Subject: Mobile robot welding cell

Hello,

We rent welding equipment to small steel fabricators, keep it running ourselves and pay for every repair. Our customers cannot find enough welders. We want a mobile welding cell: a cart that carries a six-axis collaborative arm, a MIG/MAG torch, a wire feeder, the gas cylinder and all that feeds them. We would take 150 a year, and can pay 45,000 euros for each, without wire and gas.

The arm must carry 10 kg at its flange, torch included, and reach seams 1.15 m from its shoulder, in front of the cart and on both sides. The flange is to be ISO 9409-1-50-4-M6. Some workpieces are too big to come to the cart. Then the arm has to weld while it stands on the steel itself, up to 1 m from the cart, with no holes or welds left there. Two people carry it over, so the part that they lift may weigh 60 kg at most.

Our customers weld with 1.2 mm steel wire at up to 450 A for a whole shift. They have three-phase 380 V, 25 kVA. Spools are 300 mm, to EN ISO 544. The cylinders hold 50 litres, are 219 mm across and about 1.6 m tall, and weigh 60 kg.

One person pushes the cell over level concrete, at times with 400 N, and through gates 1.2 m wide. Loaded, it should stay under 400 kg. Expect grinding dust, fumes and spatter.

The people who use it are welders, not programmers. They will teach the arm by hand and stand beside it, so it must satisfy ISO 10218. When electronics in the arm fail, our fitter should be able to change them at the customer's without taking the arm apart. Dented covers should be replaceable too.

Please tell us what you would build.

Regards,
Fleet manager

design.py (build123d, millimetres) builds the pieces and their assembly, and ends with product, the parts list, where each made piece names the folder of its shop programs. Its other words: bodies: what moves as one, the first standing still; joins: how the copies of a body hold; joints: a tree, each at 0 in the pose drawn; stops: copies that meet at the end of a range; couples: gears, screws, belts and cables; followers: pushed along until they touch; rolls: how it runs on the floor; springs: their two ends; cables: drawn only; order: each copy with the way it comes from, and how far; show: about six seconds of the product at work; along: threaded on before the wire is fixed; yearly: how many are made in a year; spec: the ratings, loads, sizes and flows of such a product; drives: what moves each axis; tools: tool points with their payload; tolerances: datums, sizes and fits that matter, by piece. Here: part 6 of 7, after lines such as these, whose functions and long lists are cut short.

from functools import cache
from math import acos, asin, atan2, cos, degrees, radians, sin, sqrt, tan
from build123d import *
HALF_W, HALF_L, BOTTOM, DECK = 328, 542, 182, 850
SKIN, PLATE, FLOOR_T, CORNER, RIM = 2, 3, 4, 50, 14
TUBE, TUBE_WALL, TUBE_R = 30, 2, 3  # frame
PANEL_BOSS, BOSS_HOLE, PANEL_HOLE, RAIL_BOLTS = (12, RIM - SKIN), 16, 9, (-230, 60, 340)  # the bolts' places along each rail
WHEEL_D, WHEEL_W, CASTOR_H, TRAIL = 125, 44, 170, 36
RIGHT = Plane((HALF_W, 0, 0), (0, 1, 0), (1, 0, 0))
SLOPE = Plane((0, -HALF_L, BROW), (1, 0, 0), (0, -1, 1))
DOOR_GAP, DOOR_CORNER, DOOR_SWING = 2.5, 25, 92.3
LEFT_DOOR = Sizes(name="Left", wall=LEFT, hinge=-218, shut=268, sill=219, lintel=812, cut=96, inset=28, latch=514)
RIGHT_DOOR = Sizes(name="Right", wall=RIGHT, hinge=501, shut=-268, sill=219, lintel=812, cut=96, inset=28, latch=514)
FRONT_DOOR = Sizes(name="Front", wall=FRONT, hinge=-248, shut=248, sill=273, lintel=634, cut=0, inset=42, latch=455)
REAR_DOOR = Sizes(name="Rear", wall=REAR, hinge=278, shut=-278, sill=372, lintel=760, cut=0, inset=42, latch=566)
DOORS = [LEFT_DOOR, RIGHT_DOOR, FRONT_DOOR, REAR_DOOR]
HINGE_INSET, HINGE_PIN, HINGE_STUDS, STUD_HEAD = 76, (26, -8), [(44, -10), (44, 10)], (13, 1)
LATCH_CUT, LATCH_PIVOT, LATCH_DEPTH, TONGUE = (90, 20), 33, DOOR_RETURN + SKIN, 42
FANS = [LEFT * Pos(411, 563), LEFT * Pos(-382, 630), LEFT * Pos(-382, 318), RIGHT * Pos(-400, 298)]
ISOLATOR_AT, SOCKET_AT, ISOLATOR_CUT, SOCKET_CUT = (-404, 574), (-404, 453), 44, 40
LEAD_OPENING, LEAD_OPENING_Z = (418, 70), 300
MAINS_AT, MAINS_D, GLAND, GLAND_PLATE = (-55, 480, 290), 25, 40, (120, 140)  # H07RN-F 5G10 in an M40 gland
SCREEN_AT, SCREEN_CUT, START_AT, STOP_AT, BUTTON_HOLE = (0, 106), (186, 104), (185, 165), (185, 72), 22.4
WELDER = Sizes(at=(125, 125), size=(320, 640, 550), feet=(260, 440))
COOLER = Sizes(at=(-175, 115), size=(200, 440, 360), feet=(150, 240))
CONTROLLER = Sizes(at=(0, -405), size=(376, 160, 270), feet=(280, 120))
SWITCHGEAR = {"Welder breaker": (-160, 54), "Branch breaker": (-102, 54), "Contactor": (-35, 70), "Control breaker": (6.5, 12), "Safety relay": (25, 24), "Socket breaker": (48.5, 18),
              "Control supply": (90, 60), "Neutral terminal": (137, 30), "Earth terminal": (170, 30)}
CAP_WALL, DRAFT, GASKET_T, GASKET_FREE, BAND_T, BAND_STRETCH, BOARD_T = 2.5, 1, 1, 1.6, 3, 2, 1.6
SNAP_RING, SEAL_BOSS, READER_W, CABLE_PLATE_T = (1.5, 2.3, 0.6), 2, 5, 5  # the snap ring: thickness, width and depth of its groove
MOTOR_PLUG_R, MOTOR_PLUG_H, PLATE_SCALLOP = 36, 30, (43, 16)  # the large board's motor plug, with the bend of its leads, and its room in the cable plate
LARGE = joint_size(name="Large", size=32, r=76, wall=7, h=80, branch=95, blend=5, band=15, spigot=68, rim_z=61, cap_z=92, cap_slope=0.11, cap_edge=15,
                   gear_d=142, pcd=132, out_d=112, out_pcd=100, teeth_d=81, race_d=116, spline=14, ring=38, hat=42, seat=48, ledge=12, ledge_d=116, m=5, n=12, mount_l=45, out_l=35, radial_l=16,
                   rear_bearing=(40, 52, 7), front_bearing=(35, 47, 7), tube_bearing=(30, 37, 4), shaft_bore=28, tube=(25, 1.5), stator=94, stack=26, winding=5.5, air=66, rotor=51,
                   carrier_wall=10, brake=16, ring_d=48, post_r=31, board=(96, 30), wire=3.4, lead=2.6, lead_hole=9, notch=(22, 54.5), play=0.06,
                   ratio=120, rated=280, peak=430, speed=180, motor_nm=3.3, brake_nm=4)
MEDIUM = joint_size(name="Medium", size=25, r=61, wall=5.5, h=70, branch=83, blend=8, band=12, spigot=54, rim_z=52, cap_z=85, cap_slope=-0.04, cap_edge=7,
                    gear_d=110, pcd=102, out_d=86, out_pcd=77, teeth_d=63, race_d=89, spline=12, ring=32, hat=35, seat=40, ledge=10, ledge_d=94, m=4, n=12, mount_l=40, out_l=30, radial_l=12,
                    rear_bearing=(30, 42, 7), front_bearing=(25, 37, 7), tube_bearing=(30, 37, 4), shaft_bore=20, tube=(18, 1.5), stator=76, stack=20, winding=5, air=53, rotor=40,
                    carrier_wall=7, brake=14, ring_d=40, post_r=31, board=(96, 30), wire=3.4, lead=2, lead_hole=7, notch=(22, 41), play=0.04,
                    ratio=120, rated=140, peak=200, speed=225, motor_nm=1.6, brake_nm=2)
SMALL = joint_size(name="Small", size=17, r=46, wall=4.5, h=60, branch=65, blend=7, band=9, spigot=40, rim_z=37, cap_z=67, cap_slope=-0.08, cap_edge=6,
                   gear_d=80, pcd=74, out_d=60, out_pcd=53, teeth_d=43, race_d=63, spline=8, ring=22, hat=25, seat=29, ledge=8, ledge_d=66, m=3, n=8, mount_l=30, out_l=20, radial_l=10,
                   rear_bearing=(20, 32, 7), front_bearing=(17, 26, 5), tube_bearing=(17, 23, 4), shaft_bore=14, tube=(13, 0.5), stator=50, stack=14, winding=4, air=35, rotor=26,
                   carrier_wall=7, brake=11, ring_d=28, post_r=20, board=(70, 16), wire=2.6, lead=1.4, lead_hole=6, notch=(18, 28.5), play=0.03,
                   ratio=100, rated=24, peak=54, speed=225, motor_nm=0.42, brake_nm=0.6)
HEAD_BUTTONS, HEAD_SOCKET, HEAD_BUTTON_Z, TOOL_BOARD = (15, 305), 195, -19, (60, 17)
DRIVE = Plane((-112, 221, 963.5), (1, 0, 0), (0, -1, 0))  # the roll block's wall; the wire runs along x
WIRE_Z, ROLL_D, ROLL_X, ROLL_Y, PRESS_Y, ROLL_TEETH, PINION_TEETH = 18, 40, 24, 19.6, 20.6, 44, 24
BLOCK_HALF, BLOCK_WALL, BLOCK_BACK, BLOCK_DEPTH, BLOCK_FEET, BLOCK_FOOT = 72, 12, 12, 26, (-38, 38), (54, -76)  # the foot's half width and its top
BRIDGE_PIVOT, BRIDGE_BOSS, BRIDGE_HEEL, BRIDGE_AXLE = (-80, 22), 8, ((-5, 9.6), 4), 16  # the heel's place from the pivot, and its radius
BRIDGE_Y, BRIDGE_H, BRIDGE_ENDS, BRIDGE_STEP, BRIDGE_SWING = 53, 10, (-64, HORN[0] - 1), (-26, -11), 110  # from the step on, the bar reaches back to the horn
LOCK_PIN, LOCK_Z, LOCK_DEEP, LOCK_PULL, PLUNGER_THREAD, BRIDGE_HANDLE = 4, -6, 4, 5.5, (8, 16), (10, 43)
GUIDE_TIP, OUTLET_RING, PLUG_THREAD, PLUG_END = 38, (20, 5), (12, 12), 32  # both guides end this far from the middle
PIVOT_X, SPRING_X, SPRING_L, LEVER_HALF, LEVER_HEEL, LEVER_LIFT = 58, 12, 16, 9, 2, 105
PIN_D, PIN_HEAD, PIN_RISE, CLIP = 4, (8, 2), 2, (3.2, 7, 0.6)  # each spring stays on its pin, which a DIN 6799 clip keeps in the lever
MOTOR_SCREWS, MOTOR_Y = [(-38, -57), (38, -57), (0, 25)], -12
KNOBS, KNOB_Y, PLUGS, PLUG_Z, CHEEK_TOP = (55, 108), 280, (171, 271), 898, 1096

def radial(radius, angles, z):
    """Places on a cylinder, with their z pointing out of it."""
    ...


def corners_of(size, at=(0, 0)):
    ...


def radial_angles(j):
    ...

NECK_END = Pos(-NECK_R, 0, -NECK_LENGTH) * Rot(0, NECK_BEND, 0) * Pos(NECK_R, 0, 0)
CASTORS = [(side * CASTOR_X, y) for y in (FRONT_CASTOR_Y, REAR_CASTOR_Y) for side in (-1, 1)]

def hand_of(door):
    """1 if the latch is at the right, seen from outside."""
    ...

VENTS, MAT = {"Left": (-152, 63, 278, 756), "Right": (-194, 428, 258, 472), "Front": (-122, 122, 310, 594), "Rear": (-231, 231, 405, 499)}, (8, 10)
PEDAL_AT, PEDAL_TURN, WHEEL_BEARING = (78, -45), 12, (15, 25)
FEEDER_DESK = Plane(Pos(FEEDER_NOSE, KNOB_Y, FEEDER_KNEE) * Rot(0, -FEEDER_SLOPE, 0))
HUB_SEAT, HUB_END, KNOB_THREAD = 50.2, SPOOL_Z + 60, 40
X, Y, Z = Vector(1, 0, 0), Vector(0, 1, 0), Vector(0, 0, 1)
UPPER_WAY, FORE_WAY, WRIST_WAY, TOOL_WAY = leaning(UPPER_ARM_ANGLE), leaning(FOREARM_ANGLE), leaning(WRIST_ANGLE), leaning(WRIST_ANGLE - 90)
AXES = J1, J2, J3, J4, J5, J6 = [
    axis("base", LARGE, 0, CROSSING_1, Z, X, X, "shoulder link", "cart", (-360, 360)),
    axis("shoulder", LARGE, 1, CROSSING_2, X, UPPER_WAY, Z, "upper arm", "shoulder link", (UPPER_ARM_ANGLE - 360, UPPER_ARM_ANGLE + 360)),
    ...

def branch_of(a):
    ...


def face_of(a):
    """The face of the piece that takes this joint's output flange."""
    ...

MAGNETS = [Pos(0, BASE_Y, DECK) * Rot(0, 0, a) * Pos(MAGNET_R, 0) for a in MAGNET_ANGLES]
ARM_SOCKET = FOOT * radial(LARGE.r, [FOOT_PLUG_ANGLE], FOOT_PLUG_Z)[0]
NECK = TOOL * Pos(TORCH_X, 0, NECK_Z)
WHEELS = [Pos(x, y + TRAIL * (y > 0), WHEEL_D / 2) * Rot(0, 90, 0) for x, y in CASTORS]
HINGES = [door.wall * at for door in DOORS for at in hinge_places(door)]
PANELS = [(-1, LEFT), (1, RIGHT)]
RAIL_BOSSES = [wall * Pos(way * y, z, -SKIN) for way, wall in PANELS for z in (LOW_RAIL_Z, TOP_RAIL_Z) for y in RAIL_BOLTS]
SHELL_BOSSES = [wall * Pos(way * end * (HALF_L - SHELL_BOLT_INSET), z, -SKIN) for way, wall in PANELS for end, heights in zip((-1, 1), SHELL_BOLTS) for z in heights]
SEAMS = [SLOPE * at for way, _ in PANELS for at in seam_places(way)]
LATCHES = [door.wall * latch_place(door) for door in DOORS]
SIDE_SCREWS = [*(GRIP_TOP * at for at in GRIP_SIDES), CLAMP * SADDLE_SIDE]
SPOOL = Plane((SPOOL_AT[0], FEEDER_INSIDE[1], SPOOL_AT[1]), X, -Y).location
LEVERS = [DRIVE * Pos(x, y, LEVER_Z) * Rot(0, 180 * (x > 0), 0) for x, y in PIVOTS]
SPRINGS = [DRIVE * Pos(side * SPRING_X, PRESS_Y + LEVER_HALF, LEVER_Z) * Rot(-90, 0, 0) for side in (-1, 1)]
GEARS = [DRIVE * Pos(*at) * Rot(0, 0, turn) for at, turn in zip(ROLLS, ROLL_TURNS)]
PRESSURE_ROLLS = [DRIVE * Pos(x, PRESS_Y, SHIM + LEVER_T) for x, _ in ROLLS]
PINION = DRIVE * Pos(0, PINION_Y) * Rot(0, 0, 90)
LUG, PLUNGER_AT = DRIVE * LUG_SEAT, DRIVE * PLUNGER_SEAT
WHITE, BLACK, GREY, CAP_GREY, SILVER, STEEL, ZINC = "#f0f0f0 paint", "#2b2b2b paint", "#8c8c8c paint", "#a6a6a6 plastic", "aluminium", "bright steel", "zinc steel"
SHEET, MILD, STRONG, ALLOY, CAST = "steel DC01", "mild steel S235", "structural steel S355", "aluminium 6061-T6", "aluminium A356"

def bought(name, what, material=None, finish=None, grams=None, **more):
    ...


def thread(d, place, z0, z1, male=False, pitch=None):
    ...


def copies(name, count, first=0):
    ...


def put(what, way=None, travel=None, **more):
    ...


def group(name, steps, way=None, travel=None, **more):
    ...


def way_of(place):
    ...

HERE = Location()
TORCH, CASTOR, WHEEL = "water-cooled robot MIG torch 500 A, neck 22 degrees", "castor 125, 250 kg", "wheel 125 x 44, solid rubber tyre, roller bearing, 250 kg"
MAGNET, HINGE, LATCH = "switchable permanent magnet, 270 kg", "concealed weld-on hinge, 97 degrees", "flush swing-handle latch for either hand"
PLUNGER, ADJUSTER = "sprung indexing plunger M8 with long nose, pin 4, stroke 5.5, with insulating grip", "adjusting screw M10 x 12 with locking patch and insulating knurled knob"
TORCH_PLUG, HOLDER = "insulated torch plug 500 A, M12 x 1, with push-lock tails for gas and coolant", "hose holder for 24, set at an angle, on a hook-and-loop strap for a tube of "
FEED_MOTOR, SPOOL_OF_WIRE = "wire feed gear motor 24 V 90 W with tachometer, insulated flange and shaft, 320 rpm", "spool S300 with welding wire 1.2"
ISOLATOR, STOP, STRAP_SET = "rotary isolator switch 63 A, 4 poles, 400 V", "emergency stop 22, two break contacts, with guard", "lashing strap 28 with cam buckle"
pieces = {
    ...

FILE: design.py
    **bought("Enabling pad", "flat three-position enabling switch with two contacts, IEC 60947-5-8, 24 V", "silicone", "#7d7d7d plastic", 12),
    **bought("Torch body", TORCH, "PA6-GF30", "black plastic", 700), **bought("Torch neck", TORCH, "stainless steel", "chrome", 520, threads=[thread(10, NECK_END, -26, -38, False, 1), thread(20, NECK_END, -24, -38, True, 1.5)]),
    **bought("Tip holder", "tip holder M10 to M8, with gas ports", "brass", "brass", threads=[thread(10, HERE, -27, -38, True, 1), thread(8, HERE, -49, -58)]),
    **bought("Contact tip", "contact tip M8 for wire 1.2", "copper", "copper", threads=[thread(8, HERE, -50, -58, True)]),
    **bought("Gas nozzle", "insulated gas nozzle, bore 15.5", "copper", "chrome", threads=[thread(20, HERE, -24, -38, False, 1.5)]),
    **bought("Mains gland", "brass cable gland M40 x 1.5, cable 19 to 28 mm, IP68", "brass", "dark grey paint", 200, threads=[thread(GLAND, HERE, 0, -9, True, 1.5)]),
    **bought("Gland nut", "locknut M40 x 1.5", "brass", "chrome", threads=[thread(GLAND, HERE, 0, 5, False, 1.5)]), **bought("Work clamp", "welder's screw work clamp 600 A", "brass", "brass", 1100),
    **bought("Push rail washer", "ribbed lock washer 6.4 x 12 x 1", "spring steel", ZINC), **bought("Tongue washer", "large washer 4.3 x 12 x 1, ISO 7093", "steel", ZINC),
    **bought("Flange nut", "serrated flange nut M6, class 8, zinc plated, DIN 6923", "steel", ZINC, threads=[thread(6, HERE, 0, 6)]),
    **bought("Castor nut", "flanged weld nut ISO 21670 M8", MILD, "steel", threads=[thread(8, HERE, 0, 9.5)]), **bought("Earth lug", "ring terminal M6, 10 mm2", "copper", "tin"),
    **bought("Dock nut", "round weld-in nut M8, 14 x 30", MILD, "steel", threads=[thread(8, HERE, 0, TUBE)]),
    **bought("Weld stud", "weld stud with wide flange, M5 x 10", MILD, "steel", threads=[thread(5, HERE, -STUD_HEAD[1], -10, True)]),
    **bought("Panel boss", "threaded weld boss M6, 12 x 12", MILD, "steel", threads=[thread(6, HERE, -PANEL_BOSS[1], 0)]),
    **{k: v for name, length in (("Rail bolt", 25), ("Panel bolt", 12))
       for k, v in bought(name, f"serrated flange bolt M6 x {length}, 8.8, zinc plated, DIN 6921", "steel", ZINC, threads=[thread(6, HERE, 0, -length, True)]).items()},
    **bought("Lifting eye", "eye bolt DIN580 M10, 230 kg", "forged steel", "chrome", 93, threads=[thread(10, HERE, 0, -17, True)]),
    **bought("Fixed fork", "fork of fixed " + CASTOR, "steel", ZINC), **bought("Swivel plate", "fork of swivel " + CASTOR + ", with brake", "steel", ZINC),
    **bought("Swivel fork", "fork of swivel " + CASTOR + ", with brake", "steel", ZINC, 750), **bought("Brake pedal", "fork of swivel " + CASTOR + ", with brake", "steel", "blackened steel", 150),
    **bought("Tyre", WHEEL, "rubber", "black rubber"), **bought("Wheel hub", WHEEL, "aluminium", SILVER), **bought("Wheel bearing", WHEEL, "bearing steel", STEEL, 70),
    **bought("Axle sleeve", "hardened axle sleeve 10.2 x 15 x 50", "steel", ZINC),
    **bought("Hinge arm", HINGE, MILD, "steel"), **bought("Hinge leaf", HINGE, MILD, "steel"),
    **{k: v for name, (u0, u1, z0, z1) in VENTS.items()
       for k, v in bought(name + " filter mat", f"self-extinguishing filter mat {MAT[1]} thick, {u1 - u0 + 2 * MAT[0]} x {z1 - z0 + 2 * MAT[0]}, with adhesive edge", "felt", "grey felt", round(0.0003 * (u1 - u0 + 2 * MAT[0]) * (z1 - z0 + 2 * MAT[0]))).items()},  # 300 g/m2
    **bought("Lead brush", "brush grommet with two rows of bristles, for a cut-out of 418 x 70", "PA6", "black plastic", 120),
    **bought("Latch housing", LATCH, "PA6", "chrome"), **bought("Latch handle", LATCH, "zinc", "chrome", threads=[thread(4, HERE, -LATCH_DEPTH - 2.85, -LATCH_DEPTH + 7)]),
    **bought("Gas cylinder", "shielding gas cylinder 50 L, 200 bar, with built-in regulator", "steel", "#a0a0a0 paint", 60000),
    **bought("Strap", STRAP_SET, "fabric", "#d9820f fabric", 50), **bought("Buckle", STRAP_SET, "zinc", "dark grey paint", 60),
    **{k: v for name, what, unit, grams in (("Power source", "digital pulse MIG power source 500 A, 3 x 380 V, 25 kVA, with gas valve", WELDER, 55000),
                                            ("Water cooler", "torch water cooler 380 V 300 W, with tank, pump and flow switch", COOLER, 18000),
                                            ("Controller", "robot controller 230 V, output 48 V with electronic fuse 30 A, brake shunt, 1 s buffer and two-channel safety inputs for a ramped stop (SS1)", CONTROLLER, 13000))
       for k, v in bought(name, what, "steel", "#1e1e22 paint", grams, threads=[thread(8, Pos(*at), 0, 15) for at in corners_of(unit.feet)]).items()},
    **bought("DIN rail", "top hat rail EN 60715, 35 x 7.5", "steel", ZINC),
    **{k: v for name, what, grams in (("Welder breaker", "circuit breaker 3 poles, 400 V 50 A", 380), ("Branch breaker", "circuit breaker 3 poles, 400 V 16 A", 350), ("Contactor", "contactor 400 V 50 A, coil 24 V", 850),
                                      ("Socket breaker", "residual current breaker with overcurrent trip, 230 V 10 A 30 mA", 130),
                                      ("Safety relay", "two-channel safety relay 24 V, with instant contacts and contacts delayed 1 s, also on loss of supply", 200), ("Control supply", "rail power supply 230 V to 24 V 10 A", 700),
                                      ("Control breaker", "electronic circuit breaker 24 V 3 A, with load terminals for both poles", 60),
                                      ("Neutral terminal", "neutral terminal block 16 mm2", 90), ("Earth terminal", "earth terminal block 16 mm2", 90))
       for k, v in bought(name, what, "PA6", "light grey plastic", grams).items()},
    **bought("Filter fan", "louvred filter fan 24 V 4 W, cut-out 92", "ABS", "#d8d8d8 plastic", 240), **bought("Touchscreen", "touch panel 9 inch, 24 V 8 W", "ABS", "#3c3c3c plastic", 650),
    **bought("Light bar", "LED status bar 24 V 3 W", "PC", "#12e8a8 plastic", 40), **bought("Service socket", "panel socket 230 V 10 A", "PC", "#e4e4e4 plastic", 45),
    **bought("Isolator", ISOLATOR, "PA6", "#d8c400 plastic", 260), **bought("Isolator knob", ISOLATOR, "PA6", "#b80f14 plastic", 25),
    **bought("Start button", "lit push button 22, 24 V", "stainless steel", "stainless steel", 45, threads=[thread(22, HERE, 0, -16, True, 1)]),
    **bought("Stop switch", STOP, "PA6", "#f0c000 plastic", 55, threads=[thread(22, HERE, 0, -16, True, 1)]), **bought("Stop mushroom", STOP, "PA6", "#d01820 plastic", 12),
    **bought("Button nut", "panel nut M22 x 1", "brass", "chrome", threads=[thread(22, HERE, 0, 6, False, 1)]),
    **bought("Deck grommet", "rubber grommet for a 50 hole in 3 mm", "rubber", "black rubber"), **bought("Partition grommet", "rubber grommet for a 50 hole in 2 mm", "rubber", "black rubber"),
    **bought("Feeder foot", "nylon spacer 6.6 x 20 x 16", "PA6", "black plastic"), **bought("Blanking plug", "hole plug 25", "PA6", "#969696 plastic"),
    **bought("Potentiometer", "potentiometer 10k", "steel", ZINC, 14, threads=[thread(10, HERE, 0, 8, True, 0.75)]), **bought("Potentiometer shaft", "potentiometer 10k", "steel", ZINC, 4),
    **bought("Potentiometer nut", "panel nut M10 x 0.75", "steel", ZINC, threads=[thread(10, HERE, 0, 2.5, False, 0.75)]),
    **bought("Green knob", "push-on control knob 23, green", "ABS", "#0f9a48 plastic"), **bought("Black knob", "push-on control knob 23, black", "ABS", "black plastic"),
    **bought("Block spacer", "insulating spacer 6.6 x 20 x 6", "PA6-GF30", "black plastic"), **bought("Insulating bush", "flanged insulating bush for M6", "PA6-GF30", "black plastic"),
    **bought("Spool hub", "spool hub 50 with drive pin, for a 22 axle", "PA6", "grey plastic", threads=[thread(KNOB_THREAD, HERE, HUB_END, HUB_END - 20, False, 2)]),
    **bought("Spool brake screw", "flanged socket screw M12 x 30 with locking patch", "steel", ZINC, threads=[thread(12, HERE, 0, -30, True)]),
    **bought("Spool", SPOOL_OF_WIRE, "PS", "black plastic", 750), **bought("Wire coil", SPOOL_OF_WIRE, "steel", "bright steel", 9000),
    **bought("Spool screw", "retaining knob M40 x 2 of a spool hub 50", "PA6", "#8c8c8c plastic", threads=[thread(KNOB_THREAD, HERE, -36, -56, True, 2)]),
    **bought("Pane magnet", "neodymium disc magnet 8 x 2, N42, nickel plated", "steel", "nickel", 0.8),
    **bought("Spring pin", "headed hinge pin 4 x 38, grooved for a DIN 6799 clip", "stainless steel", "stainless steel"),
    **bought("Plunger body", PLUNGER, "stainless steel", "stainless steel", threads=[thread(PLUNGER_THREAD[0], HERE, 0, 2 - PLUNGER_THREAD[1], True)]), **bought("Release pin", PLUNGER, "stainless steel", "stainless steel"),
    **bought("Bridge handle", PLUNGER, "PA6-GF30", "#b4b4b4 plastic"),
    **bought("Feed motor", FEED_MOTOR, "steel", "#6e6e6e paint", 2600, threads=[thread(5, Pos(*at), 0, -11) for at in MOTOR_SCREWS]), **bought("Feed motor shaft", FEED_MOTOR, "steel", STEEL, 30),
    **bought("Feed roll bush", "sintered bush 8 x 12 x 20", "sintered bronze", "bronze"), **bought("Pressure roll bush", "sintered bush 8 x 12 x 10", "sintered bronze", "bronze"),
    **bought("Shim", "shim ring 8 x 14 x 1.5", "brass", "brass"), **bought("Welding lug", "tube cable lug M10, 120 mm2", "copper", "tin"),
    **bought("Torch outlet", "power pin 14 with wire guide for a torch plug M12 x 1, 500 A", "brass", "brass", threads=[thread(PLUG_THREAD[0], HERE, OUTLET_RING[1], OUTLET_RING[1] - PLUG_THREAD[1] - 1, False, 1)]),
    **bought("Torch plug", TORCH_PLUG, "brass", "brass", threads=[thread(PLUG_THREAD[0], HERE, OUTLET_RING[1], OUTLET_RING[1] - PLUG_THREAD[1], True, 1)]), **bought("Plug sleeve", TORCH_PLUG, "PA6-GF30", "black plastic"),
    **bought("Current washer", "conical spring washer 10.5 x 22 x 2", "spring steel", ZINC),
    **bought("Pressure screw", ADJUSTER, "steel", ZINC, threads=[thread(10, HERE, 0, 12, True)]), **bought("Pressure knob", ADJUSTER, "PA6-GF30", "grey plastic"),
    **bought("Wire guide", "wire inlet guide M10", "brass", "brass", threads=[thread(10, HERE, 0, -BLOCK_WALL, True)])}

bodies = {"cart": [], "shoulder link": [], "upper arm": ["Shoulder fitting-1", "Upper arm tube-1", "Elbow fitting-1", "Large band-1", "Medium band-1", "Upper hose strap-1", "Upper hose holder-1"],
          "forearm": ["Elbow-1", "Forearm tube-1", "Wrist fitting-1", "Small band-3", "Forearm hose strap-1", "Forearm hose holder-1"], "wrist link 1": [], "wrist link 2": [],
          "tool": [*(f"{name}-1" for name in ("Tool head", "Tool socket", "Light ring", "Tool flange", "Tool board", "Adapter", "Adapter dowel", "Force sensor", "Grip", "Enabling pad", "Torch bracket",
                                              "Torch saddle", "Torch clamp", "Torch body", "Torch neck", "Tip holder", "Contact tip", "Gas nozzle", "Flange dowel", "Sensor socket", "Sensor plug", "Link plug", "Pad plug")),
                   *(c for name in ("Head button", "Tool board post", "Tool board screw", "Grip screw", "Bracket screw", "Torch saddle screw", "Clamp screw", "Bracket dowel", "Saddle dowel") for c in copies(name, 2)),
                   *copies("Tool flange screw", 5), *copies("Side screw", 4), *copies("Adapter screw", 4), *copies("Sensor screw", 4)]}
joins, joints, couples, drives, stops = [], [], [], [], []
BANDS = ["Foot band-1", "Large white band-1", "Medium white band-1", "Small band-1", "Small band-2", "Small grey band-1"]
TAKERS = ["Foot-1", "Large housing-1", "Elbow-1", "Small housing-2", "Small housing-3", "Tool head-1"]


def own(a, *names):
    return [f"{a.j.name} {name}-{a.k + 1}" for name in names]


def screws_of(a, name, k=None):
    return copies(f"{a.j.name} {name} screw", a.j.n, a.j.n * (a.k if k is None else k))


def stack_of(a):
    """The joint's board and cable plate, and its brake screws, posts and plate screws."""
    n, size = AXES.index(a), "Small" if a.j is SMALL else "Large"
    return f"{size} drive board-{n % 3 + 1}", f"{size} cable plate-{n % 3 + 1}", *(copies(name, 3, 3 * n) for name in ("Brake screw", "Lower post", "Upper post", "Plate screw"))


def tube_screws(a):
    return screws_of(a, "radial", sum(b.j is a.j for b in AXES))


def tube_pin(a):
    return f"{a.j.name} coupling pin-{sum(b.j is a.j for b in AXES) + 1}"


for a, band_copy, taker in zip(AXES, BANDS, TAKERS):
    j, (board, plate, *small_parts) = a.j, stack_of(a)
    bodies[a.case] += [*own(a, "housing", "cap", "cap gasket", "carrier", "flexspline", "roller outer ring", "stator", "brake", "motor encoder reader", "absolute encoder reader", "grease seal", "dust seal",
                            "rear bearing outer", "snap ring", "tube bearing outer"), *screws_of(a, "mount"), board, plate, *sum(small_parts, []), *([*tube_screws(a), tube_pin(a)] if a in (J2, J3, J4) else [])]
    bodies[a.output] += [*own(a, "output flange", "cable tube", "roller inner ring", "circular spline", "absolute encoder ring", "front bearing outer", "wave washer", "tube bearing inner", "coupling pin"),
                         f"Ring screw-{AXES.index(a) + 1}", *screws_of(a, "output"), *screws_of(a, "radial"), band_copy]
    bodies[a.name + " rotor"] = own(a, "rotor shaft", "wave generator", "rotor", "brake disc", "motor encoder ring", "rear bearing inner", "front bearing inner")
    # Bearing seats are drawn at their nominal sizes, and are made to k5 on the shaft and N7 in the carrier
    joins += [[*own(a, *pair), how] for *pair, how in (
        ("stator", "carrier", "glue"), ("rotor", "rotor shaft", "glue"), ("wave generator", "rotor shaft", "press"), ("brake disc", "rotor shaft", "press"), ("motor encoder ring", "rotor shaft", "glue"),
        ("rear bearing inner", "rotor shaft", "press"), ("front bearing inner", "rotor shaft", "press"), ("rear bearing outer", "carrier", "press"),
        ("grease seal", "carrier", "press"), ("dust seal", "housing", "press"), ("cable tube", "output flange", "glue"), ("cap", "housing", "snap"),
        ("snap ring", "carrier", "snap"), ("tube bearing inner", "absolute encoder ring", "press"), ("coupling pin", "output flange", "press"))]
    if j is LARGE:
        bodies[a.case] += [f"Heat bridge-{a.k + 1}", f"Gap pad-{a.k + 1}", *copies("Heat bridge screw", 2, 2 * a.k)]
        joins.append([f"Gap pad-{a.k + 1}", f"Heat bridge-{a.k + 1}", "glue"])
    joins.append([band_copy, taker, "press"])
    line = {"type": "hinge", "at": list(a.frame.position), "axis": list(a.z)}
    parent, child = (a.output, a.case) if a in (J1, J2) else (a.case, a.output)
    joints += [{"name": a.name, "on": parent, "moves": child, "range": list(a.span), **line}, {"name": a.name + " rotor", "on": a.case, "moves": a.name + " rotor", **line}]
    couples.append({"follows": a.name + " rotor", "drive": a.name, "ratio": (j.ratio + 1) * (1 if child == a.output else -1),
                    "between": own(a, "wave generator", "circular spline" if child == a.output else "flexspline"), "unit": True})
    # The ranges are the arm's own; on the cart, the controller's zones keep it off the deck, the feeder and the cylinder, and elbow and tool within 500 of its base on the cylinder's side,
    # where the loaded cell then keeps a righting moment of 390 N m or more.
    # Off the dock the controller holds the base's torque to 125 N m and the tipping moment to 250 N m, half of what the magnets hold on oily steel, and the tool to 250 mm/s.
    # On the dock it holds the moment across the cart to 300 N m. Every stop, the emergency stop and a power cut too, is a ramp within these limits.
    # Rated is the reducer's limit for mean torque, which the motor gives at 75 % efficiency. The 10 kg include torch, sensor and grip; stretched out, shoulder and elbow stay under rated.
    drives.append({"joint": a.name, "by": own(a, "stator", "rotor"), "rated": j.rated, "peak": j.peak, "speed": j.speed, "brake": True})


def hinge(name, on, place, moves, way=None, **more):
    bodies[name] = moves
    joints.append({"name": name, "type": "hinge", "on": on, "moves": name, "at": list(place.position), "axis": list(way or way_of(place)), **more})


for k, door in enumerate(DOORS):
    name, leaf, studs = door.name.lower() + " door", door.name + " door-1", copies("Weld stud", 4, 4 * k)
    fittings = {"Right": ["Hanger back-1", "Hanger arch-1", "Hanger front-1"], "Rear": ["Lead hook-1"]}.get(door.name, [])
    hinge(name, "cart", HINGES[2 * k] * Pos(HINGE_PIN[0], 0, HINGE_PIN[1]), [leaf, door.name + " filter mat-1", *copies("Hinge leaf", 2, 2 * k), *studs, *copies("Hinge nut", 4, 4 * k), f"Latch housing-{k + 1}", *fittings, *["Type plate-1"] * (door is FRONT_DOOR)],
          -Plane(HINGES[2 * k]).y_dir, range=[0, DOOR_SWING], after={name + " latch": 90})
    hinge(name + " latch", name, LATCHES[k] * Pos(0, LATCH_PIVOT), [f"{part}-{k + 1}" for part in ("Latch handle", "Latch tongue", "Tongue washer", "Tongue screw")], door.wall.z_dir * hand_of(door),
          range=[0, 180], holds_by=[f"Latch housing-{k + 1}", f"Latch handle-{k + 1}"])
    stops += [{"joint": name, "at": 0, "between": [leaf, f"Door stop-{k + 1}"]}, {"joint": name, "at": DOOR_SWING, "between": [leaf, f"Hinge arm-{2 * k + 1}"]}]
    wall = ["Left panel-1", "Right panel-1", "Front shell-1", "Rear shell-1"][k]
    joins += [[door.name + " filter mat-1", leaf, "glue"], *([leaf, c, "weld"] for c in [*studs, *fittings[:1]]), *([c, wall, "weld"] for c in [*copies("Hinge arm", 2, 2 * k), f"Door stop-{k + 1}"]), [f"Latch housing-{k + 1}", leaf, "snap"]]
UNPINNED = {"release pin": LOCK_PULL}
hinge("release pin", "cart", PLUNGER_AT, ["Release pin-1", "Bridge handle-1"], type="slide", range=[0, LOCK_PULL], holds_by=["Plunger body-1", "Release pin-1"])
hinge("pressure bridge", "cart", DRIVE * Pos(*BRIDGE_PIVOT), ["Pressure bridge-1", *copies("Pressure screw", 2), *copies("Pressure knob", 2)], range=[0, BRIDGE_SWING], after=UNPINNED,
      holds_by=["Release pin-1", "Pressure bridge-1"])
stops.append({"joint": "pressure bridge", "at": BRIDGE_SWING, "between": ["Pressure bridge-1", "Roll block-1"]})
for k in (1, 2):
    hinge(f"swivel {k}", "cart", Pos(*CASTORS[k + 1]), [f"Swivel fork-{k}", *(f"Axle {part}-{k + 2}" for part in ("bolt", "nut", "sleeve"))])
    hinge(f"castor brake {k}", f"swivel {k}", Pos(*CASTORS[k + 1], CASTOR_H) * Pos(0, *PEDAL_AT), [f"Brake pedal-{k}"], -X, range=[0, PEDAL_TURN], holds_by=[f"Swivel fork-{k}", f"Brake pedal-{k}"])
    hinge(f"feed roll {k}", "cart", GEARS[k - 1], [f"Feed gear-{k}", f"Feed roll-{k}", f"Feed roll bush-{k}", *copies("Feed roll screw", 2, 2 * k - 2)])
    hinge(f"pressure lever {k}", "cart", LEVERS[k - 1], [f"Pressure lever-{k}", f"Pressure roll axle-{k}"], range=[0, LEVER_LIFT], after=UNPINNED | {"pressure bridge": BRIDGE_SWING})
    stops.append({"joint": f"pressure lever {k}", "at": LEVER_LIFT, "between": [f"Pressure lever-{k}", "Roll block-1"]})
    hinge(f"spring pin {k}", f"pressure lever {k}", SPRINGS[k - 1], [f"Spring pin-{k}", f"Spring clip-{k}"], type="slide", range=[0, PIN_RISE])
    stops.append({"joint": f"spring pin {k}", "at": PIN_RISE, "between": [f"Spring clip-{k}", f"Pressure lever-{k}"]})
    hinge(f"pressure roll {k}", f"pressure lever {k}", PRESSURE_ROLLS[k - 1], [f"Pressure roll-{k}", f"Pressure roll bush-{k}"])
    couples.append({"follows": f"feed roll {k}", "drive": "wire feed", "ratio": -PINION_TEETH / ROLL_TEETH, "between": [f"Feed gear-{k}", "Pinion-1"]})
    joins += [[f"Feed roll bush-{k}", f"Feed gear-{k}", "press"], [f"Pressure roll bush-{k}", f"Pressure roll-{k}", "press"], [f"Spring clip-{k}", f"Spring pin-{k}", "snap"]]
for k in range(4):
    hinge(f"wheel {k + 1}", f"swivel {k - 1}" if k > 1 else "cart", WHEELS[k], [f"Tyre-{k + 1}", f"Wheel hub-{k + 1}", f"Wheel bearing-{k + 1}"])
for k in range(3):
    hinge(f"magnet switch {k + 1}", "cart", MAGNETS[k], [f"{part}-{k + 1}" for part in ("Magnet rotor", "Magnet handle", "Handle pin")], range=[-180, 0], holds_by=[f"Magnet-{k + 1}", f"Magnet rotor-{k + 1}"])
    joins.append([f"Handle pin-{k + 1}", f"Magnet rotor-{k + 1}", "press"])
for k, (knob, name) in enumerate((("Green knob-1", "wire speed setting"), ("Black knob-1", "voltage setting"))):
    hinge(name, "cart", FEEDER_DESK * Pos(KNOBS[k], 0), [knob, f"Potentiometer shaft-{k + 1}"], range=[-150, 150], holds_by=[f"Potentiometer-{k + 1}", f"Potentiometer shaft-{k + 1}"])
    joins.append([knob, f"Potentiometer shaft-{k + 1}", "press"])
hinge("isolator", "cart", RIGHT * Pos(*ISOLATOR_AT), ["Isolator knob-1"], range=[0, 90], holds_by=["Isolator-1", "Isolator knob-1"])
hinge("emergency stop", "cart", SLOPE * Pos(*STOP_AT), ["Stop mushroom-1"], type="slide", range=[-5, 0], holds_by=["Stop switch-1", "Stop mushroom-1"])
hinge("wire feed", "cart", PINION, ["Feed motor shaft-1", "Pinion-1", "Set screw-1"])
hinge("spool", "cart", SPOOL, ["Spool hub-1", "Spool-1", "Wire coil-1", "Spool screw-1"], holds_by=["Brake felt-1", "Spool hub-1"])

drives.append({"joint": "wire feed", "by": ["Feed motor-1", "Feed motor shaft-1"], "rated": 2.7, "peak": 6, "speed": 1920})


def bosses_of(k):
    """On the left or the right panel: for the rails, then for the shells."""
    return copies("Panel boss", 6, 6 * k) + copies("Panel boss", 4, len(RAIL_BOSSES) + 4 * k)


# Fillet welds on the frame and the feeder, TIG on the panels' corners, TIG stitches that are filled and dressed on the brow, stud welds on the skins; the stainless hook is welded with 309L wire.
# The serrated bolts bite through the coat, and bond each panel to the earthed body.
# Screws in the arm, the tool, the wire drive and the doors are set with medium threadlocker.
WELDS = [*((f"{a}-{k}", b if "-" in b else f"{b}-{k}") for k in (1, 2) for a, b in (("Bottom rail", "Floor-1"), ("Post", "Bottom rail"), ("Top rail", "Post"), ("Post", "Partition-1"), ("Top rail", "Deck-1"), ("Saddle cheek", "Saddle-1"))),
         *((tube, f"Top rail-{k}") for tube in copies("Cross tube", 3) for k in (1, 2)), *((c, other) for k, c in enumerate(copies("Eye block", 4)) for other in ("Deck-1", f"Top rail-{k % 2 + 1}")),
         ("Gland plate-1", "Floor-1"),
         ("Front shell-1", "Floor-1"), ("Rear shell-1", "Floor-1"), ("Rear shell-1", "Deck-1"),
         *((c, panel) for k, panel in enumerate(("Left panel-1", "Right panel-1")) for c in copies("Panel corner", 3, 3 * k) + bosses_of(k)), ("Hood-1", "Brow-1"),
         *((rib, other) for rib in copies("Shelf rib", 3) for other in ("Shelf-1", "Shelf foot-1")), ("Shelf rim-1", "Shelf-1"),
         ("Hanger arch-1", "Hanger back-1"), ("Hanger arch-1", "Hanger front-1"), *((plate, other) for plate in ("Feeder base-1", "Feeder front-1") for other in ("Front cheek-1", "Rear cheek-1")),
         ("Cheek rim-1", "Rear cheek-1"), ("Desk lip-1", "Feeder front-1"), ("Spool axle-1", "Rear cheek-1"), *((c, "Front cheek-1") for c in copies("Pane tab", 3)),
         *((c, "Floor-1") for c in copies("Castor nut", 16)), *((c, f"Cross tube-{k % 2 + 1}") for k, c in enumerate(copies("Dock nut", 4)))]
joins += [[*pair, "weld"] for pair in WELDS]
joins += [["Large band-1", "Large housing-2", "press"], ["Medium band-1", "Medium housing-1", "press"], ["Small band-3", "Small housing-1", "press"],
          ["Shoulder fitting-1", "Upper arm tube-1", "glue"], ["Elbow fitting-1", "Upper arm tube-1", "glue"], ["Wrist fitting-1", "Forearm tube-1", "glue"], ["Elbow-1", "Forearm tube-1", "glue"],
          *([c, "Dock plate-1", "magnet"] for c in copies("Magnet", 3)), ["Adapter dowel-1", "Adapter-1", "press"], ["Enabling pad-1", "Grip-1", "glue"], ["Torch body-1", "Torch clamp-1", "clamp"],
          *([tube_pin(a), fitting, "press"] for a, fitting in ((J2, "Shoulder fitting-1"), (J3, "Elbow fitting-1"), (J4, "Wrist fitting-1"))),
          *([c, host, "press"] for name, host in (("Foot dowel", "Foot-1"), ("Bracket dowel", "Torch bracket-1"), ("Saddle dowel", "Torch saddle-1")) for c in copies(name, 2)),
          *([c, "Dock plate-1", "press"] for c in copies("Dock pin", 3)), *([c, "Right panel-1", "press"] for c in copies("Panel clinch nut", 8)),
          ["Link plug-1", "Force sensor-1", "press"], ["Pad plug-1", "Force sensor-1", "press"],
          *(join for k in (1, 2, 3) for join in ([f"Pane magnet-{k}", "Side pane-1", "glue"], [f"Pane magnet-{k}", f"Pane tab-{k}", "magnet"])),
          ["Flange dowel-1", "Tool flange-1", "press"], ["Light ring-1", "Tool head-1", "glue"], ["Torch outlet-1", "Roll block-1", "clamp"], ["Centre guide-1", "Roll block-1", "press"],
          *([c, "Left panel-1", "press"] for c in copies("Clinch nut", 4)), *([c, "Partition-1", "press"] for c in copies("Clinch nut", 3, 4)), *([c, "Hood-1", "press"] for c in copies("Clinch nut", 6, 7)),
          *([c, "Left panel-1", "snap"] for c in copies("Filter fan", 3)), ["Filter fan-4", "Right panel-1", "snap"],
          ["Touchscreen-1", "Hood-1", "snap"], ["Light bar-1", "Front shell-1", "snap"], ["Lead brush-1", "Rear shell-1", "snap"], *([name + "-1", "DIN rail-1", "snap"] for name in SWITCHGEAR),
          *([c, "Deck-1", "snap"] for c in copies("Deck grommet", 2)), *([c, "Partition-1", "snap"] for c in copies("Partition grommet", 3)), *([c, "Feeder front-1", "snap"] for c in copies("Blanking plug", 2)),
          ["Brake felt-1", "Rear cheek-1", "glue"], ["Gas cylinder-1", "Shelf-1", "rests"], ["Work clamp-1", "Water cooler-1", "rests"],
          ["Strap-1", "Gas cylinder-1", "tie"], ["Upper hose strap-1", "Upper arm tube-1", "tie"], ["Forearm hose strap-1", "Forearm tube-1", "tie"],
          ["Rating plate-1", "Left panel-1", "glue"], ["Type plate-1", "Front door-1", "glue"]]


def built_joint(a):
    """One joint on the bench: its cartridge, then housing, output and electronics."""
    z, far, (board, plate, brake_screws, lower, upper, plate_screws) = a.z, a.j.plate_z + 40, stack_of(a)
    cartridge = [put(own(a, "carrier")), put(own(a, "rear bearing inner", "rear bearing outer"), -z, 30), put(own(a, "snap ring"), -z, 20), put(own(a, "grease seal"), -z, 20), put(own(a, "stator"), z, 60),
                 *group(a.name + " rotor", [put(own(a, "rotor shaft")), put(own(a, "rotor"), z, 80)], z, far),
                 put(own(a, "flexspline", "roller outer ring", "roller inner ring", "circular spline", "wave generator"), -z, 70), put(own(a, "front bearing inner", "front bearing outer"), -z, 20),
                 put(own(a, "brake", "brake disc"), z, 40), put(brake_screws, z, 40)]
    output = [put(own(a, "output flange")), put(own(a, "cable tube"), z, 40), put(own(a, "wave washer"), z, far), put(own(a, "coupling pin"), Plane(a.out).x_dir, 25)]
    return [put(own(a, "housing")), *group(a.name + " cartridge", cartridge, -z, far), put(screws_of(a, "mount"), -z, 70), put(own(a, "dust seal"), -z, 20),
            *group(a.name + " output", output, -z, far), put(screws_of(a, "output"), -z, 50),
            *(put(part, z, 90) for part in (own(a, "motor encoder ring"), own(a, "motor encoder reader"), lower, board, upper)),
            *([*group(a.name + " heat bridge", [put(f"Heat bridge-{a.k + 1}"), put(f"Gap pad-{a.k + 1}", -z, 50)], z, 90), put(copies("Heat bridge screw", 2, 2 * a.k), z, 90)] if a.j is LARGE else []),
            *group(a.name + " encoder ring", [put(own(a, "absolute encoder ring")), put(f"Ring screw-{AXES.index(a) + 1}", Plane(a.out).x_dir, 30),
                                              put(own(a, "tube bearing inner", "tube bearing outer"), z, 20)], z, 90),
            *(put(part, z, 90) for part in (own(a, "absolute encoder reader"), plate, plate_screws))]


def screwed_round(j, face, screws, band_copy):
    return [*(put(screw, way_of(face * at), 30) for screw, at in zip(screws, radial(0, radial_angles(j), 0))), put(band_copy, in_place="opened")]


def coupled(a):
    return screwed_round(a.j, face_of(a), screws_of(a, "radial"), BANDS[AXES.index(a)])


def capped(a):
    way = way_of(a.frame * a.j.rim.location)
    return [put(own(a, "cap gasket"), way, 70), put(own(a, "cap"), way, 70)]


def hung(door, k):
    """What is welded behind a door's opening."""
    inward = -door.wall.z_dir
    return [put(f"Door stop-{k + 1}", inward, 30), *(put([f"Hinge arm-{n}", f"Hinge leaf-{n}"], inward, 50) for n in (2 * k + 1, 2 * k + 2))]


def reached(what, start, *places):
    """Put on from inside the cabinet: the way out leads through these places, in which None keeps a coordinate."""
    path, at = [], Vector(start)
    for place in places:
        to = at + place if isinstance(place, Vector) else Vector(*[old if new is None else new for old, new in zip(at, place)])
        path, at = path + [list(to - at)], to
    return put(what, path=path)


BY_REAR = [(None, 491, None), (0, None, None), (None, HALF_L + 60, None)]  # through the rear doorway or the opening for leads
BY_OPENING = [(60, None, None), (None, None, LEAD_OPENING_Z), (None, HALF_L + 60, None)]
BY_RIGHT = [(None, 0, None), (HALF_W + 60, None, None)]
BY_FAN = {side: [(None, fan.position.Y, None), (None, None, fan.position.Z), (side * (HALF_W + 60), None, None)] for side, fan in ((-1, FANS[0]), (1, FANS[3]))}


def fitted_door(door, k):
    """In the shop each door is hung standing open, and its nuts and its tongue are fitted from the front. Here it stays shut."""
    out, n = door.wall.z_dir, k + 1
    fittings = {"Right": ["Hanger back-1", "Hanger arch-1", "Hanger front-1"], "Rear": ["Lead hook-1"]}.get(door.name, [])
    by_hinge, by_latch = {"Left": (BY_RIGHT, BY_RIGHT), "Front": (BY_FAN[-1], BY_FAN[1]), "Rear": (BY_OPENING, BY_OPENING)}.get(door.name, (BY_REAR, BY_REAR))
    return [*group(door.name + " door", [put(door.name + " door-1"), put(copies("Weld stud", 4, 4 * k), -out, 20), *(put(c, out, 30) for c in fittings), put(door.name + " filter mat-1", -out, 20)], out, 60),
            *(reached(copies("Hinge nut", 2, 2 * h), (HINGES[h] * Pos(HINGE_STUDS[0][0], 0)).position, -out * 37, *by_hinge) for h in (2 * k, 2 * k + 1)),
            put([f"Latch housing-{n}", f"Latch handle-{n}"], out, 40),
            *(reached(f"{part}-{n}", (LATCHES[k] * Pos(0, LATCH_PIVOT)).position, -out * 18, *by_latch) for part in ("Latch tongue", "Tongue washer", "Tongue screw"))]


def by_door(y):
    """From inside, out by the front or the rear doorway."""
    return [(0, None, None), (None, None, 500), (None, HALF_L + 60 if y > 0 else -HALF_L - 60, None)]


def fitted_panel(door, k, clinch_nuts):
    """A side panel is welded and coated on its own, then bolted to the rails and the shells."""
    out, rails, shells = door.wall.z_dir, RAIL_BOSSES[6 * k:6 * k + 6], SHELL_BOSSES[4 * k:4 * k + 4]
    return [*group(door.name + " side", [put(door.name + " panel-1"), put(copies("Panel corner", 3, 3 * k), -out, 40), put(bosses_of(k), -out, 40), *hung(door, k), put(clinch_nuts, -out, 50)], out, 80),
            *(reached(c, at.position - out * TUBE, -out * 30, (None, None, 500), (None, 0, None), (HALF_W + 60, None, None)) for c, at in zip(copies("Rail bolt", 6, 6 * k), rails)),
            *(reached(c, at.position - out * RIM, -out * 14, (None, 0.9 * at.position.Y, None), *by_door(at.position.Y)) for c, at in zip(copies("Panel bolt", 4, 4 * k), shells))]


ON_SLOPE = SLOPE.z_dir
order = [
    put("Floor-1"), put(copies("Bottom rail", 2), Z, 50), put(copies("Post", 2), Z, 50), put(copies("Top rail", 2), Z, 50), put(copies("Cross tube", 3), Z, 80), put(copies("Dock nut", 4), path=[[0, 0, -40], [0, -200, 0], [0, 0, 170]]),
    *group("partition", [put("Partition-1"), put(copies("Clinch nut", 3, 4), Y, 10)], -Y, 250), put(copies("Castor nut", 16), Z, 700), put(copies("Eye block", 4), Z, 30), put("Gland plate-1", Y, 30),
    put("Deck-1", Z, 50), *group("front", [put("Front shell-1"), *hung(FRONT_DOOR, 2)], -Y, 100), *group("rear", [put("Rear shell-1"), *hung(REAR_DOOR, 3)], Y, 100),
    *fitted_panel(LEFT_DOOR, 0, copies("Clinch nut", 4)), *fitted_panel(RIGHT_DOOR, 1, copies("Panel clinch nut", 8)),
    *group("hood", [put("Hood-1"), put("Brow-1", -Y, 30),
                    *(put(copies("Clinch nut", 3, 7 + 3 * k), path=[list(ON_SLOPE * 6), [-way * 40, 0, 0], list(ON_SLOPE * -120)]) for k, (way, _) in enumerate(PANELS))], ON_SLOPE, 120),
    *(reached(c, at.position, ON_SLOPE * -18, (0.7 * at.position.X, None, None), *by_door(-1)) for c, at in zip(copies("Panel bolt", 6, 8), SEAMS)),
    *group("shelf", [put("Shelf-1"), put(copies("Shelf rib", 3), -Z, 30), put("Shelf foot-1", X, 30), put("Shelf rim-1", Z, 50)], -Z, 80),
    put(copies("Castor pad", 3), -Z, 30),
    *(step for k in range(4) for step in group(f"castor {k + 1}", [
        put([f"{part}-{k - 1}" for part in ("Swivel plate", "Swivel fork", "Brake pedal")] if k > 1 else f"Fixed fork-{k + 1}"),
        *group(f"wheel {k + 1}", [put([f"{part}-{k + 1}" for part in ("Tyre", "Wheel hub", "Wheel bearing")]), put(f"Axle sleeve-{k + 1}", X, 60)], -Z, 120),
        put(f"Axle bolt-{k + 1}", X, 80), put(f"Axle nut-{k + 1}", -X, 20)], -Z, 30)),
    *(put([f"Castor bolt-{n + 1}" for n in range(16) if n % 4 // 2 == k], path=[[0, 0, -60], [36 * k - 18, 0, 0], [0, 0, -120]]) for k in (0, 1)),
    *group("dock", [put("Dock plate-1"), put(copies("Dock pin", 3), Z, 20), put("Dock switch-1", -Z, 30), put("Dock switch nut-1", -Z, 50)], Z, 60), put(copies("Dock bolt", 4), Z, 60),
    put(copies("Lifting eye", 4), Z, 30), put("Push rail-1", Z, 30),
    *(put(copies(name, 4), path=[[0, 0, -130], [0, 130, 0]]) for name in ("Push rail washer", "Push rail screw")),
    put(copies("Deck grommet", 2), Z, 20), put(copies("Partition grommet", 3), -Y, 20),
    put(copies("Feeder foot", 4), Z, 30),
    *group("feeder", [
        put("Feeder base-1"), put("Rear cheek-1", Y, 20), put("Spool axle-1", -Y, 30), put("Cheek rim-1", -Y, 200),
        *group("desk", [put("Feeder front-1"), put("Desk lip-1", -FEEDER_DESK.z_dir, 20)], -X, 200), *group("window frame", [put("Front cheek-1"), put(copies("Pane tab", 3), Y, 20)], -Y, 20),
        *(put([f"Potentiometer-{k}", f"Potentiometer shaft-{k}"], path=[list(FEEDER_DESK.z_dir * -60), [0, 100, 0]]) for k in (1, 2)),
        put(copies("Feeder foot screw", 2), path=[[0, 0, 45], [320, 0, 0], [0, 0, 260]]), put(copies("Feeder foot screw", 2, 2), Z, 300),
        put(copies("Block spacer", 2), Z, 20),
        *group("wire drive", [
            put("Roll block-1"), put(["Feed motor-1", "Feed motor shaft-1"], Y, 50), put(copies("Motor screw", 3), -Y, 50), *group("pinion", [put("Pinion-1"), put("Set screw-1", Z, 12)], -Y, 40),
            *(step for k in (1, 2) for step in (
                put([f"Shim-{k}", f"Shim-{k + 2}"], -Y, 45), *group(f"feed gear {k}", [put(f"Feed gear-{k}"), put(f"Feed roll bush-{k}", -Y, 30)], -Y, 40), put(f"Feed roll axle-{k}", -Y, 45),
                put(f"Feed roll-{k}", -Y, 40), put(copies("Feed roll screw", 2, 2 * k - 2), -Y, 40),
                *group(f"lever {k}", [put(f"Pressure lever-{k}"), *group(f"pressure roll {k}", [put(f"Pressure roll-{k}"), put(f"Pressure roll bush-{k}", -Y, 30)], -Y, 20),
                                      put(f"Pressure roll axle-{k}", -Y, 30)], -Y, 40),
                put(f"Lever pivot-{k}", -Y, 40), put(f"Pressure spring-{k}", Z, 40), put(f"Spring pin-{k}", Z, 60), put(f"Spring clip-{k}", -Y, 40))),
            put(["Centre guide-1", "Shim-5"], -Y, 50), put("Pressure bridge-1", -Y, 50), put("Bridge pivot-1", -Y, 50), put(["Plunger body-1", "Release pin-1", "Bridge handle-1"], X, 60),
            *(put([f"Pressure screw-{k}", f"Pressure knob-{k}"], Z, 30) for k in (1, 2)), put("Wire guide-1", X, 50),
            put(copies("Cover post", 2), -Y, 40), put("Gear cover-1", -Y, 30), put(copies("Cover screw", 2), -Y, 30),
            put("Welding lug-1", -X, 30), put("Current washer-1", -X, 30), put("Current bolt-1", -X, 40)], path=[[0, 0, 1], [0, -20, 0], [165, 0, 0], [0, 0, 260]]),
        *group("torch end", [put(["Torch plug-1", "Plug sleeve-1"]), put("Torch outlet-1", X, 20)], -X, 100), put("Outlet screw-1", Z, 30),
        put(copies("Insulating bush", 2), -Z, 20), put(copies("Block screw", 2), -Z, 30), put(copies("Blanking plug", 2), -X, 20), put(copies("Potentiometer nut", 2), FEEDER_DESK.z_dir, 20),
        put(["Green knob-1", "Black knob-1"], FEEDER_DESK.z_dir, 20), put("Brake felt-1", -Y, 200), put("Spool hub-1", -Y, 200),
        *(put(f"Spool brake {part}-1", -Y, 70) for part in ("washer", "spring", "screw")),
        *group("pane", [put("Side pane-1"), put(copies("Pane magnet", 3), Y, 10)], -Y, 30)], Z, 40),
    put(copies("Flange nut", 4), path=[[0, 0, -130], [0, 480, 0]]),
    *group("magnetic base", [put("Base plate-1"), *(put([f"Magnet-{k}", f"Magnet rotor-{k}"], -Z, 40) for k in (1, 2, 3)), put(copies("Magnet screw", 12), Z, 30), put(copies("Magnet handle", 3), Z, 20),
                             *(put(f"Handle pin-{k + 1}", Plane(at).y_dir, 60) for k, at in enumerate(MAGNETS)),
                             *group("foot", [put("Foot-1"), put(copies("Foot dowel", 2), -Z, 20)], Z, 60), put(copies("Foot bolt", 4), Z, 80), put(copies("Foot nut", 4), -Z, 20),
                             put(copies("Foot tie screw", 2), -Z, 80), put("Arm socket-1", way_of(ARM_SOCKET), 30)], Z, 30),
    put(copies("Lock bolt", 3), Z, 100), *fitted_door(LEFT_DOOR, 0),
    put("Water cooler-1", path=[[0, 0, 40], [650, 0, 0]]), put("Work clamp-1", path=[[0, 0, 10], [560, 0, 0]]), put("Power source-1", path=[[0, 0, 40], [420, 0, 0]]),
    put("Controller-1", path=[[0, 0, 95], [0, -260, 0]]), put(copies("Unit bolt", 12), -Z, 25),
    *(put(part, path=[[0, -30, 0], [0, 0, -55], [0, -260, 0]]) for part in ("DIN rail-1", copies("DIN rail screw", 2))), put([name + "-1" for name in SWITCHGEAR], -Y, 260),
    *(put(part, path=[[0, -100, 0], [0, 0, -60], [0, -200, 0]]) for part in ("Earth lug-1", "Earth screw-1")),
    put(["Touchscreen-1", "Start button-1"], ON_SLOPE, 60), put(["Stop switch-1", "Stop mushroom-1"], ON_SLOPE, 70),
    put(copies("Button nut", 2), path=[list(ON_SLOPE * -55), [-50, 0, 0], [0, 0, -120], [0, -60, 0], [0, 0, -90], [0, -200, 0]]),
    *fitted_door(RIGHT_DOOR, 1), *fitted_door(FRONT_DOOR, 2),
    put("Mains gland-1", Y, 90), put("Gland nut-1", path=[[0, -12, 0], [0, 0, 180], [0, 110, 0]]), *fitted_door(REAR_DOOR, 3), put("Lead brush-1", Y, 30), put("Rating plate-1", -X, 20), put("Type plate-1", -Y, 20),
    put(copies("Filter fan", 3), -X, 60), put(["Filter fan-4", "Service socket-1"], X, 60), put(["Isolator-1", "Isolator knob-1"], X, 90), put(copies("Panel screw", 8), X, 40), put("Light bar-1", -Y, 30),
    *group("saddle", [put("Saddle-1"), put(copies("Saddle cheek", 2), -X, 60)], -X, 30), put(copies("Saddle screw", 4), -X, 60),
    *group("base joint", built_joint(J1), Z, 40), *coupled(J1),
    *group("shoulder joint", built_joint(J2), X, 40), *coupled(J2),
    *group("upper arm tube", [put("Upper arm tube-1"), put("Shoulder fitting-1", -UPPER_WAY, 50), put("Elbow fitting-1", UPPER_WAY, 50), *(put(tube_pin(a), a.z, 25) for a in (J2, J3))], UPPER_WAY, 40),
    *screwed_round(LARGE, branch_of(J2), tube_screws(J2), "Large band-1"),
    *group("elbow joint", built_joint(J3), UPPER_WAY, 40), *screwed_round(MEDIUM, branch_of(J3), tube_screws(J3), "Medium band-1"),
    *group("forearm tube", [put("Elbow-1"), put("Forearm tube-1", FORE_WAY, 50), put("Wrist fitting-1", FORE_WAY, 50), put(tube_pin(J4), J4.z, 25)], -X, 40), *coupled(J3),
    *group("wrist 1 joint", built_joint(J4), FORE_WAY, 40), *screwed_round(SMALL, branch_of(J4), tube_screws(J4), "Small band-3"),
    *group("wrist 2 joint", built_joint(J5), X, 40), *coupled(J4), *group("tool joint", built_joint(J6), WRIST_WAY, 40), *coupled(J5),
    *group("tool head", [put("Tool head-1"), put("Light ring-1", TOOL_WAY, 20),
                         *(put(c, way_of(J6.out * at), 20) for c, at in zip([*copies("Head button", 2), "Tool socket-1"], radial(0, [*HEAD_BUTTONS, HEAD_SOCKET], 0)))], TOOL_WAY, 30), *coupled(J6),
    *group("tool flange", [put("Tool flange-1"), *(put(part, -TOOL_WAY, 20) for part in ("Flange dowel-1", "Sensor socket-1", copies("Tool board post", 2), "Tool board-1", copies("Tool board screw", 2)))], TOOL_WAY, 30),
    put(copies("Tool flange screw", 5), TOOL_WAY, 30), put("Sensor plug-1", TOOL_WAY, 20), *(step for a in AXES for step in capped(a)),
    *group("adapter", [put("Adapter-1"), put("Adapter dowel-1", -TOOL_WAY, 20)], TOOL_WAY, 40), put(copies("Adapter screw", 4), TOOL_WAY, 60),
    *group("torch bracket", [put("Torch bracket-1"), put(copies("Bracket dowel", 2), -WRIST_WAY, 20)], WRIST_WAY, 30), put(copies("Bracket screw", 2), WRIST_WAY, 70),
    *group("torch saddle", [put("Torch saddle-1"), put(copies("Saddle dowel", 2), -WRIST_WAY, 40)], WRIST_WAY, 30), put(copies("Torch saddle screw", 2), WRIST_WAY, 60),
    put("Force sensor-1", TOOL_WAY, 60), put(copies("Sensor screw", 4), TOOL_WAY, 80), put(["Link plug-1", "Pad plug-1"], TOOL_WAY, 15),
    *group("grip", [put("Grip-1"), put("Enabling pad-1", WRIST_WAY, 10)], TOOL_WAY, 40), put(copies("Grip screw", 2), TOOL_WAY, 100),
    *(put(c, way_of(at), 15) for c, at in zip(copies("Side screw", 4), SIDE_SCREWS)),
    put(["Torch body-1", "Torch neck-1"], WRIST_WAY, 60), put("Torch clamp-1", WRIST_WAY, 40), put(copies("Clamp screw", 2), WRIST_WAY, 40),
    *(put(c, -way_of(NECK * NECK_END), 70) for c in ("Tip holder-1", "Contact tip-1", "Gas nozzle-1")), put("Arm plug-1", way_of(ARM_SOCKET), 25),
    put("Gas cylinder-1", path=[[0, 0, 40], [-260, 0, 0]]), put("Strap-1", in_place="tied"), put("Buckle-1", -X, 30),
    put(["Spool-1", "Wire coil-1"], path=[[0, -63, 0], [380, 0, 0]]), put("Spool screw-1", -Y, 70),
    put("Upper hose holder-1", -X, 40), put("Upper hose strap-1", in_place="threaded"), put("Forearm hose holder-1", X, 40), put("Forearm hose strap-1", in_place="threaded")]


def lead(d, *corners, finish="black rubber", bend=0):
    """A cable along straight runs through (body, point) corners, bent at 3.3 diameters or at the radius or radii given. A bare point lies on the cart."""
    stations = [(c[0], Vector(c[1])) if len(tuple(c)) == 2 else ("cart", Vector(c)) for c in corners]
    ways = [(b - a).normalized() for (_, a), (_, b) in zip(stations, stations[1:])]
    through = [(*stations[0], ways[0])]
    for (body, at), before, after, radius in zip(stations[1:], ways, ways[1:], bend if isinstance(bend, list) else [bend or 3.3 * d] * len(ways)):
        back = radius * tan(radians(before.get_angle(after)) / 2)
        through += [(body, at - before * back, before), (body, at + after * back, after)]
    through.append((*stations[-1], ways[-1]))
    kept = [p for p, last in zip(through, [None] + through) if last is None or (p[1] - last[1]).length > 0.3]
    return {"d": d, "finish": finish, "through": [[body, list(at), list(way)] for body, at, way in kept]}


def inside(a, *points, body=None):
    """Points in a joint's own coordinates."""
    return [(body or a.case, (a.frame * Pos(*p)).position) for p in points]


def over_the_plate(a, y):
    """From the plug on the drive board over the cable plate, down the hollow axis and out at the output flange."""
    j, out = a.j, a.j.board[0] / 2 - 6
    top = j.plate_z + CABLE_PLATE_T + 2 + 1.3 * j.wire
    return inside(a, (-out, y, j.board_z + BOARD_T + 4), (-out, y, top), (0, y, top)) + inside(a, (0, y, j.boss_z + 4), body=a.output)


def into_the_branch(a, y):
    """From the plug at the drive board's edge to the middle of the branch."""
    j, start, z = a.j, a.j.board[0] / 2 - 4, a.j.board_z + BOARD_T + 4
    out = max(start + 3.3 * j.wire, j.carrier_d / 2 + j.wire)
    return inside(a, (start, y, z), (out, y, z), (out, y, j.h))


def up_to_the_board(a, d, angle, r0, z0, aside=0, upright=False):
    """From the motor or the brake round the board's edge to its plug, or over it into an upright one."""
    j, z = a.j, a.j.board_z + BOARD_T
    out = min(j.mouth_r - 4.5, j.r - j.wall - 4)
    end = [(out, z + MOTOR_PLUG_H), (MOTOR_PLUG_R, z + MOTOR_PLUG_H), (MOTOR_PLUG_R, z + 2)] if upright else [(out, z + 4), (j.board[0] / 2 - 7, z + 4)]
    return lead(d, *inside(a, *[Vector(r, aside, h).rotate(Axis.Z, angle) for r, h in ((r0, z0), (out, z0), *end)]))


# Rails:  3 x 380 V 50 A, 10 mm2  mains lead with neutral and earth > gland > isolator > welder breaker > contactor > power source; the line side of the other two breakers
#         380 / 230 V 16 A, 2.5 mm2  branch breaker > water cooler, controller, control supply
#         230 V 10 A  socket breaker, 30 mA > service socket
#         neutral  isolator > neutral terminal > socket breaker, controller, control supply
#         earth  mains lead > earth terminal > cabinet, power source, water cooler, controller, control supply, service socket
#         15 to 39 V 500 A, 120 mm2  power source > welding lug > roll block > clamped outlet > torch plug > hose package > contact tip > arc > work clamp > work lead > power source
#         48 V 30 A  controller's electronic fuse > arm plug > the six drive boards in a chain > tool board, with its own 2 A fuse
#                    red and black: PTFE cores of 4 mm2 to the elbow, 2.5 mm2 to the last joint and 0.22 mm2 through it; grey: CAN pair, safe torque off and the two enabling channels
#         24 V 10 A  control supply > control breaker, 3 A > safety relay, touchscreen, light bar, four fans; the controller feeds the dock switch
#         24 V 2 A  tool board > tool socket, behind a 2 A fuse; head buttons, light ring; sensor socket > sensor plug > link plug > force sensor > pad plug > enabling pad
# Each joint's own drive board has the three-phase bridge for its motor, shunts with offset amplifiers that read the current both ways, the output for its brake, and 5 V and inputs for its two encoders.
# The safe torque off line switches the supply of the gate drivers and of the brake in hardware; the processor only reads it.
# The motors draw 23, 14 and 3 A rms when they hold, and 33, 19 and 5 A at their peaks, through PTFE cores of 2 x 1.5, 2 x 0.75 and 0.5 mm2 a phase.
# The large board's motor plug is a keyed, latching Mega-Fit with two 23 A contacts a phase.
# At 23 A its power stage loses 9 W, which the heat bridge takes to the housing over about 2.5 K/W; the elbow's loses 3 W, which the board sheds itself.
# The stop is of category 1. The button opens both channels of the safety relay, whose instant contacts drop the contactor, so that arc, wire and gas stop, and start the controller's ramp.
# The motors bring the arm to rest within their torque limits and the brakes close at standstill; the delayed contacts cut the 48 V after 1 s. The start button resets it.
# When the mains fail, the controller's buffer keeps boards and brakes alive for that second, and it runs the same ramp.
# The enabling pad closes one contact to 24 V and one to ground in its middle position only; both run past every processor to the controller's safety inputs.
# The power source drives the wire feed motor, reads the two potentiometers and the cooler's flow switch, and holds the gas valve.
# A thin lead of several cores is drawn as one cable, and the mains lead only as far as the rear opening
RED_WIRE, GREY_WIRE, BLUE_WIRE, EARTH_WIRE = "#b02020 plastic", "grey plastic", "#2050b0 plastic", "#9ab520 plastic"
CORE, THIN_CORE, POLES = 6.4, 3.4, (-18, 0, 18)  # 10 and 2.5 mm2
TOOL_CORE = 1.4  # 0.22 mm2, for the contacts of the tool board's plug
cables = []
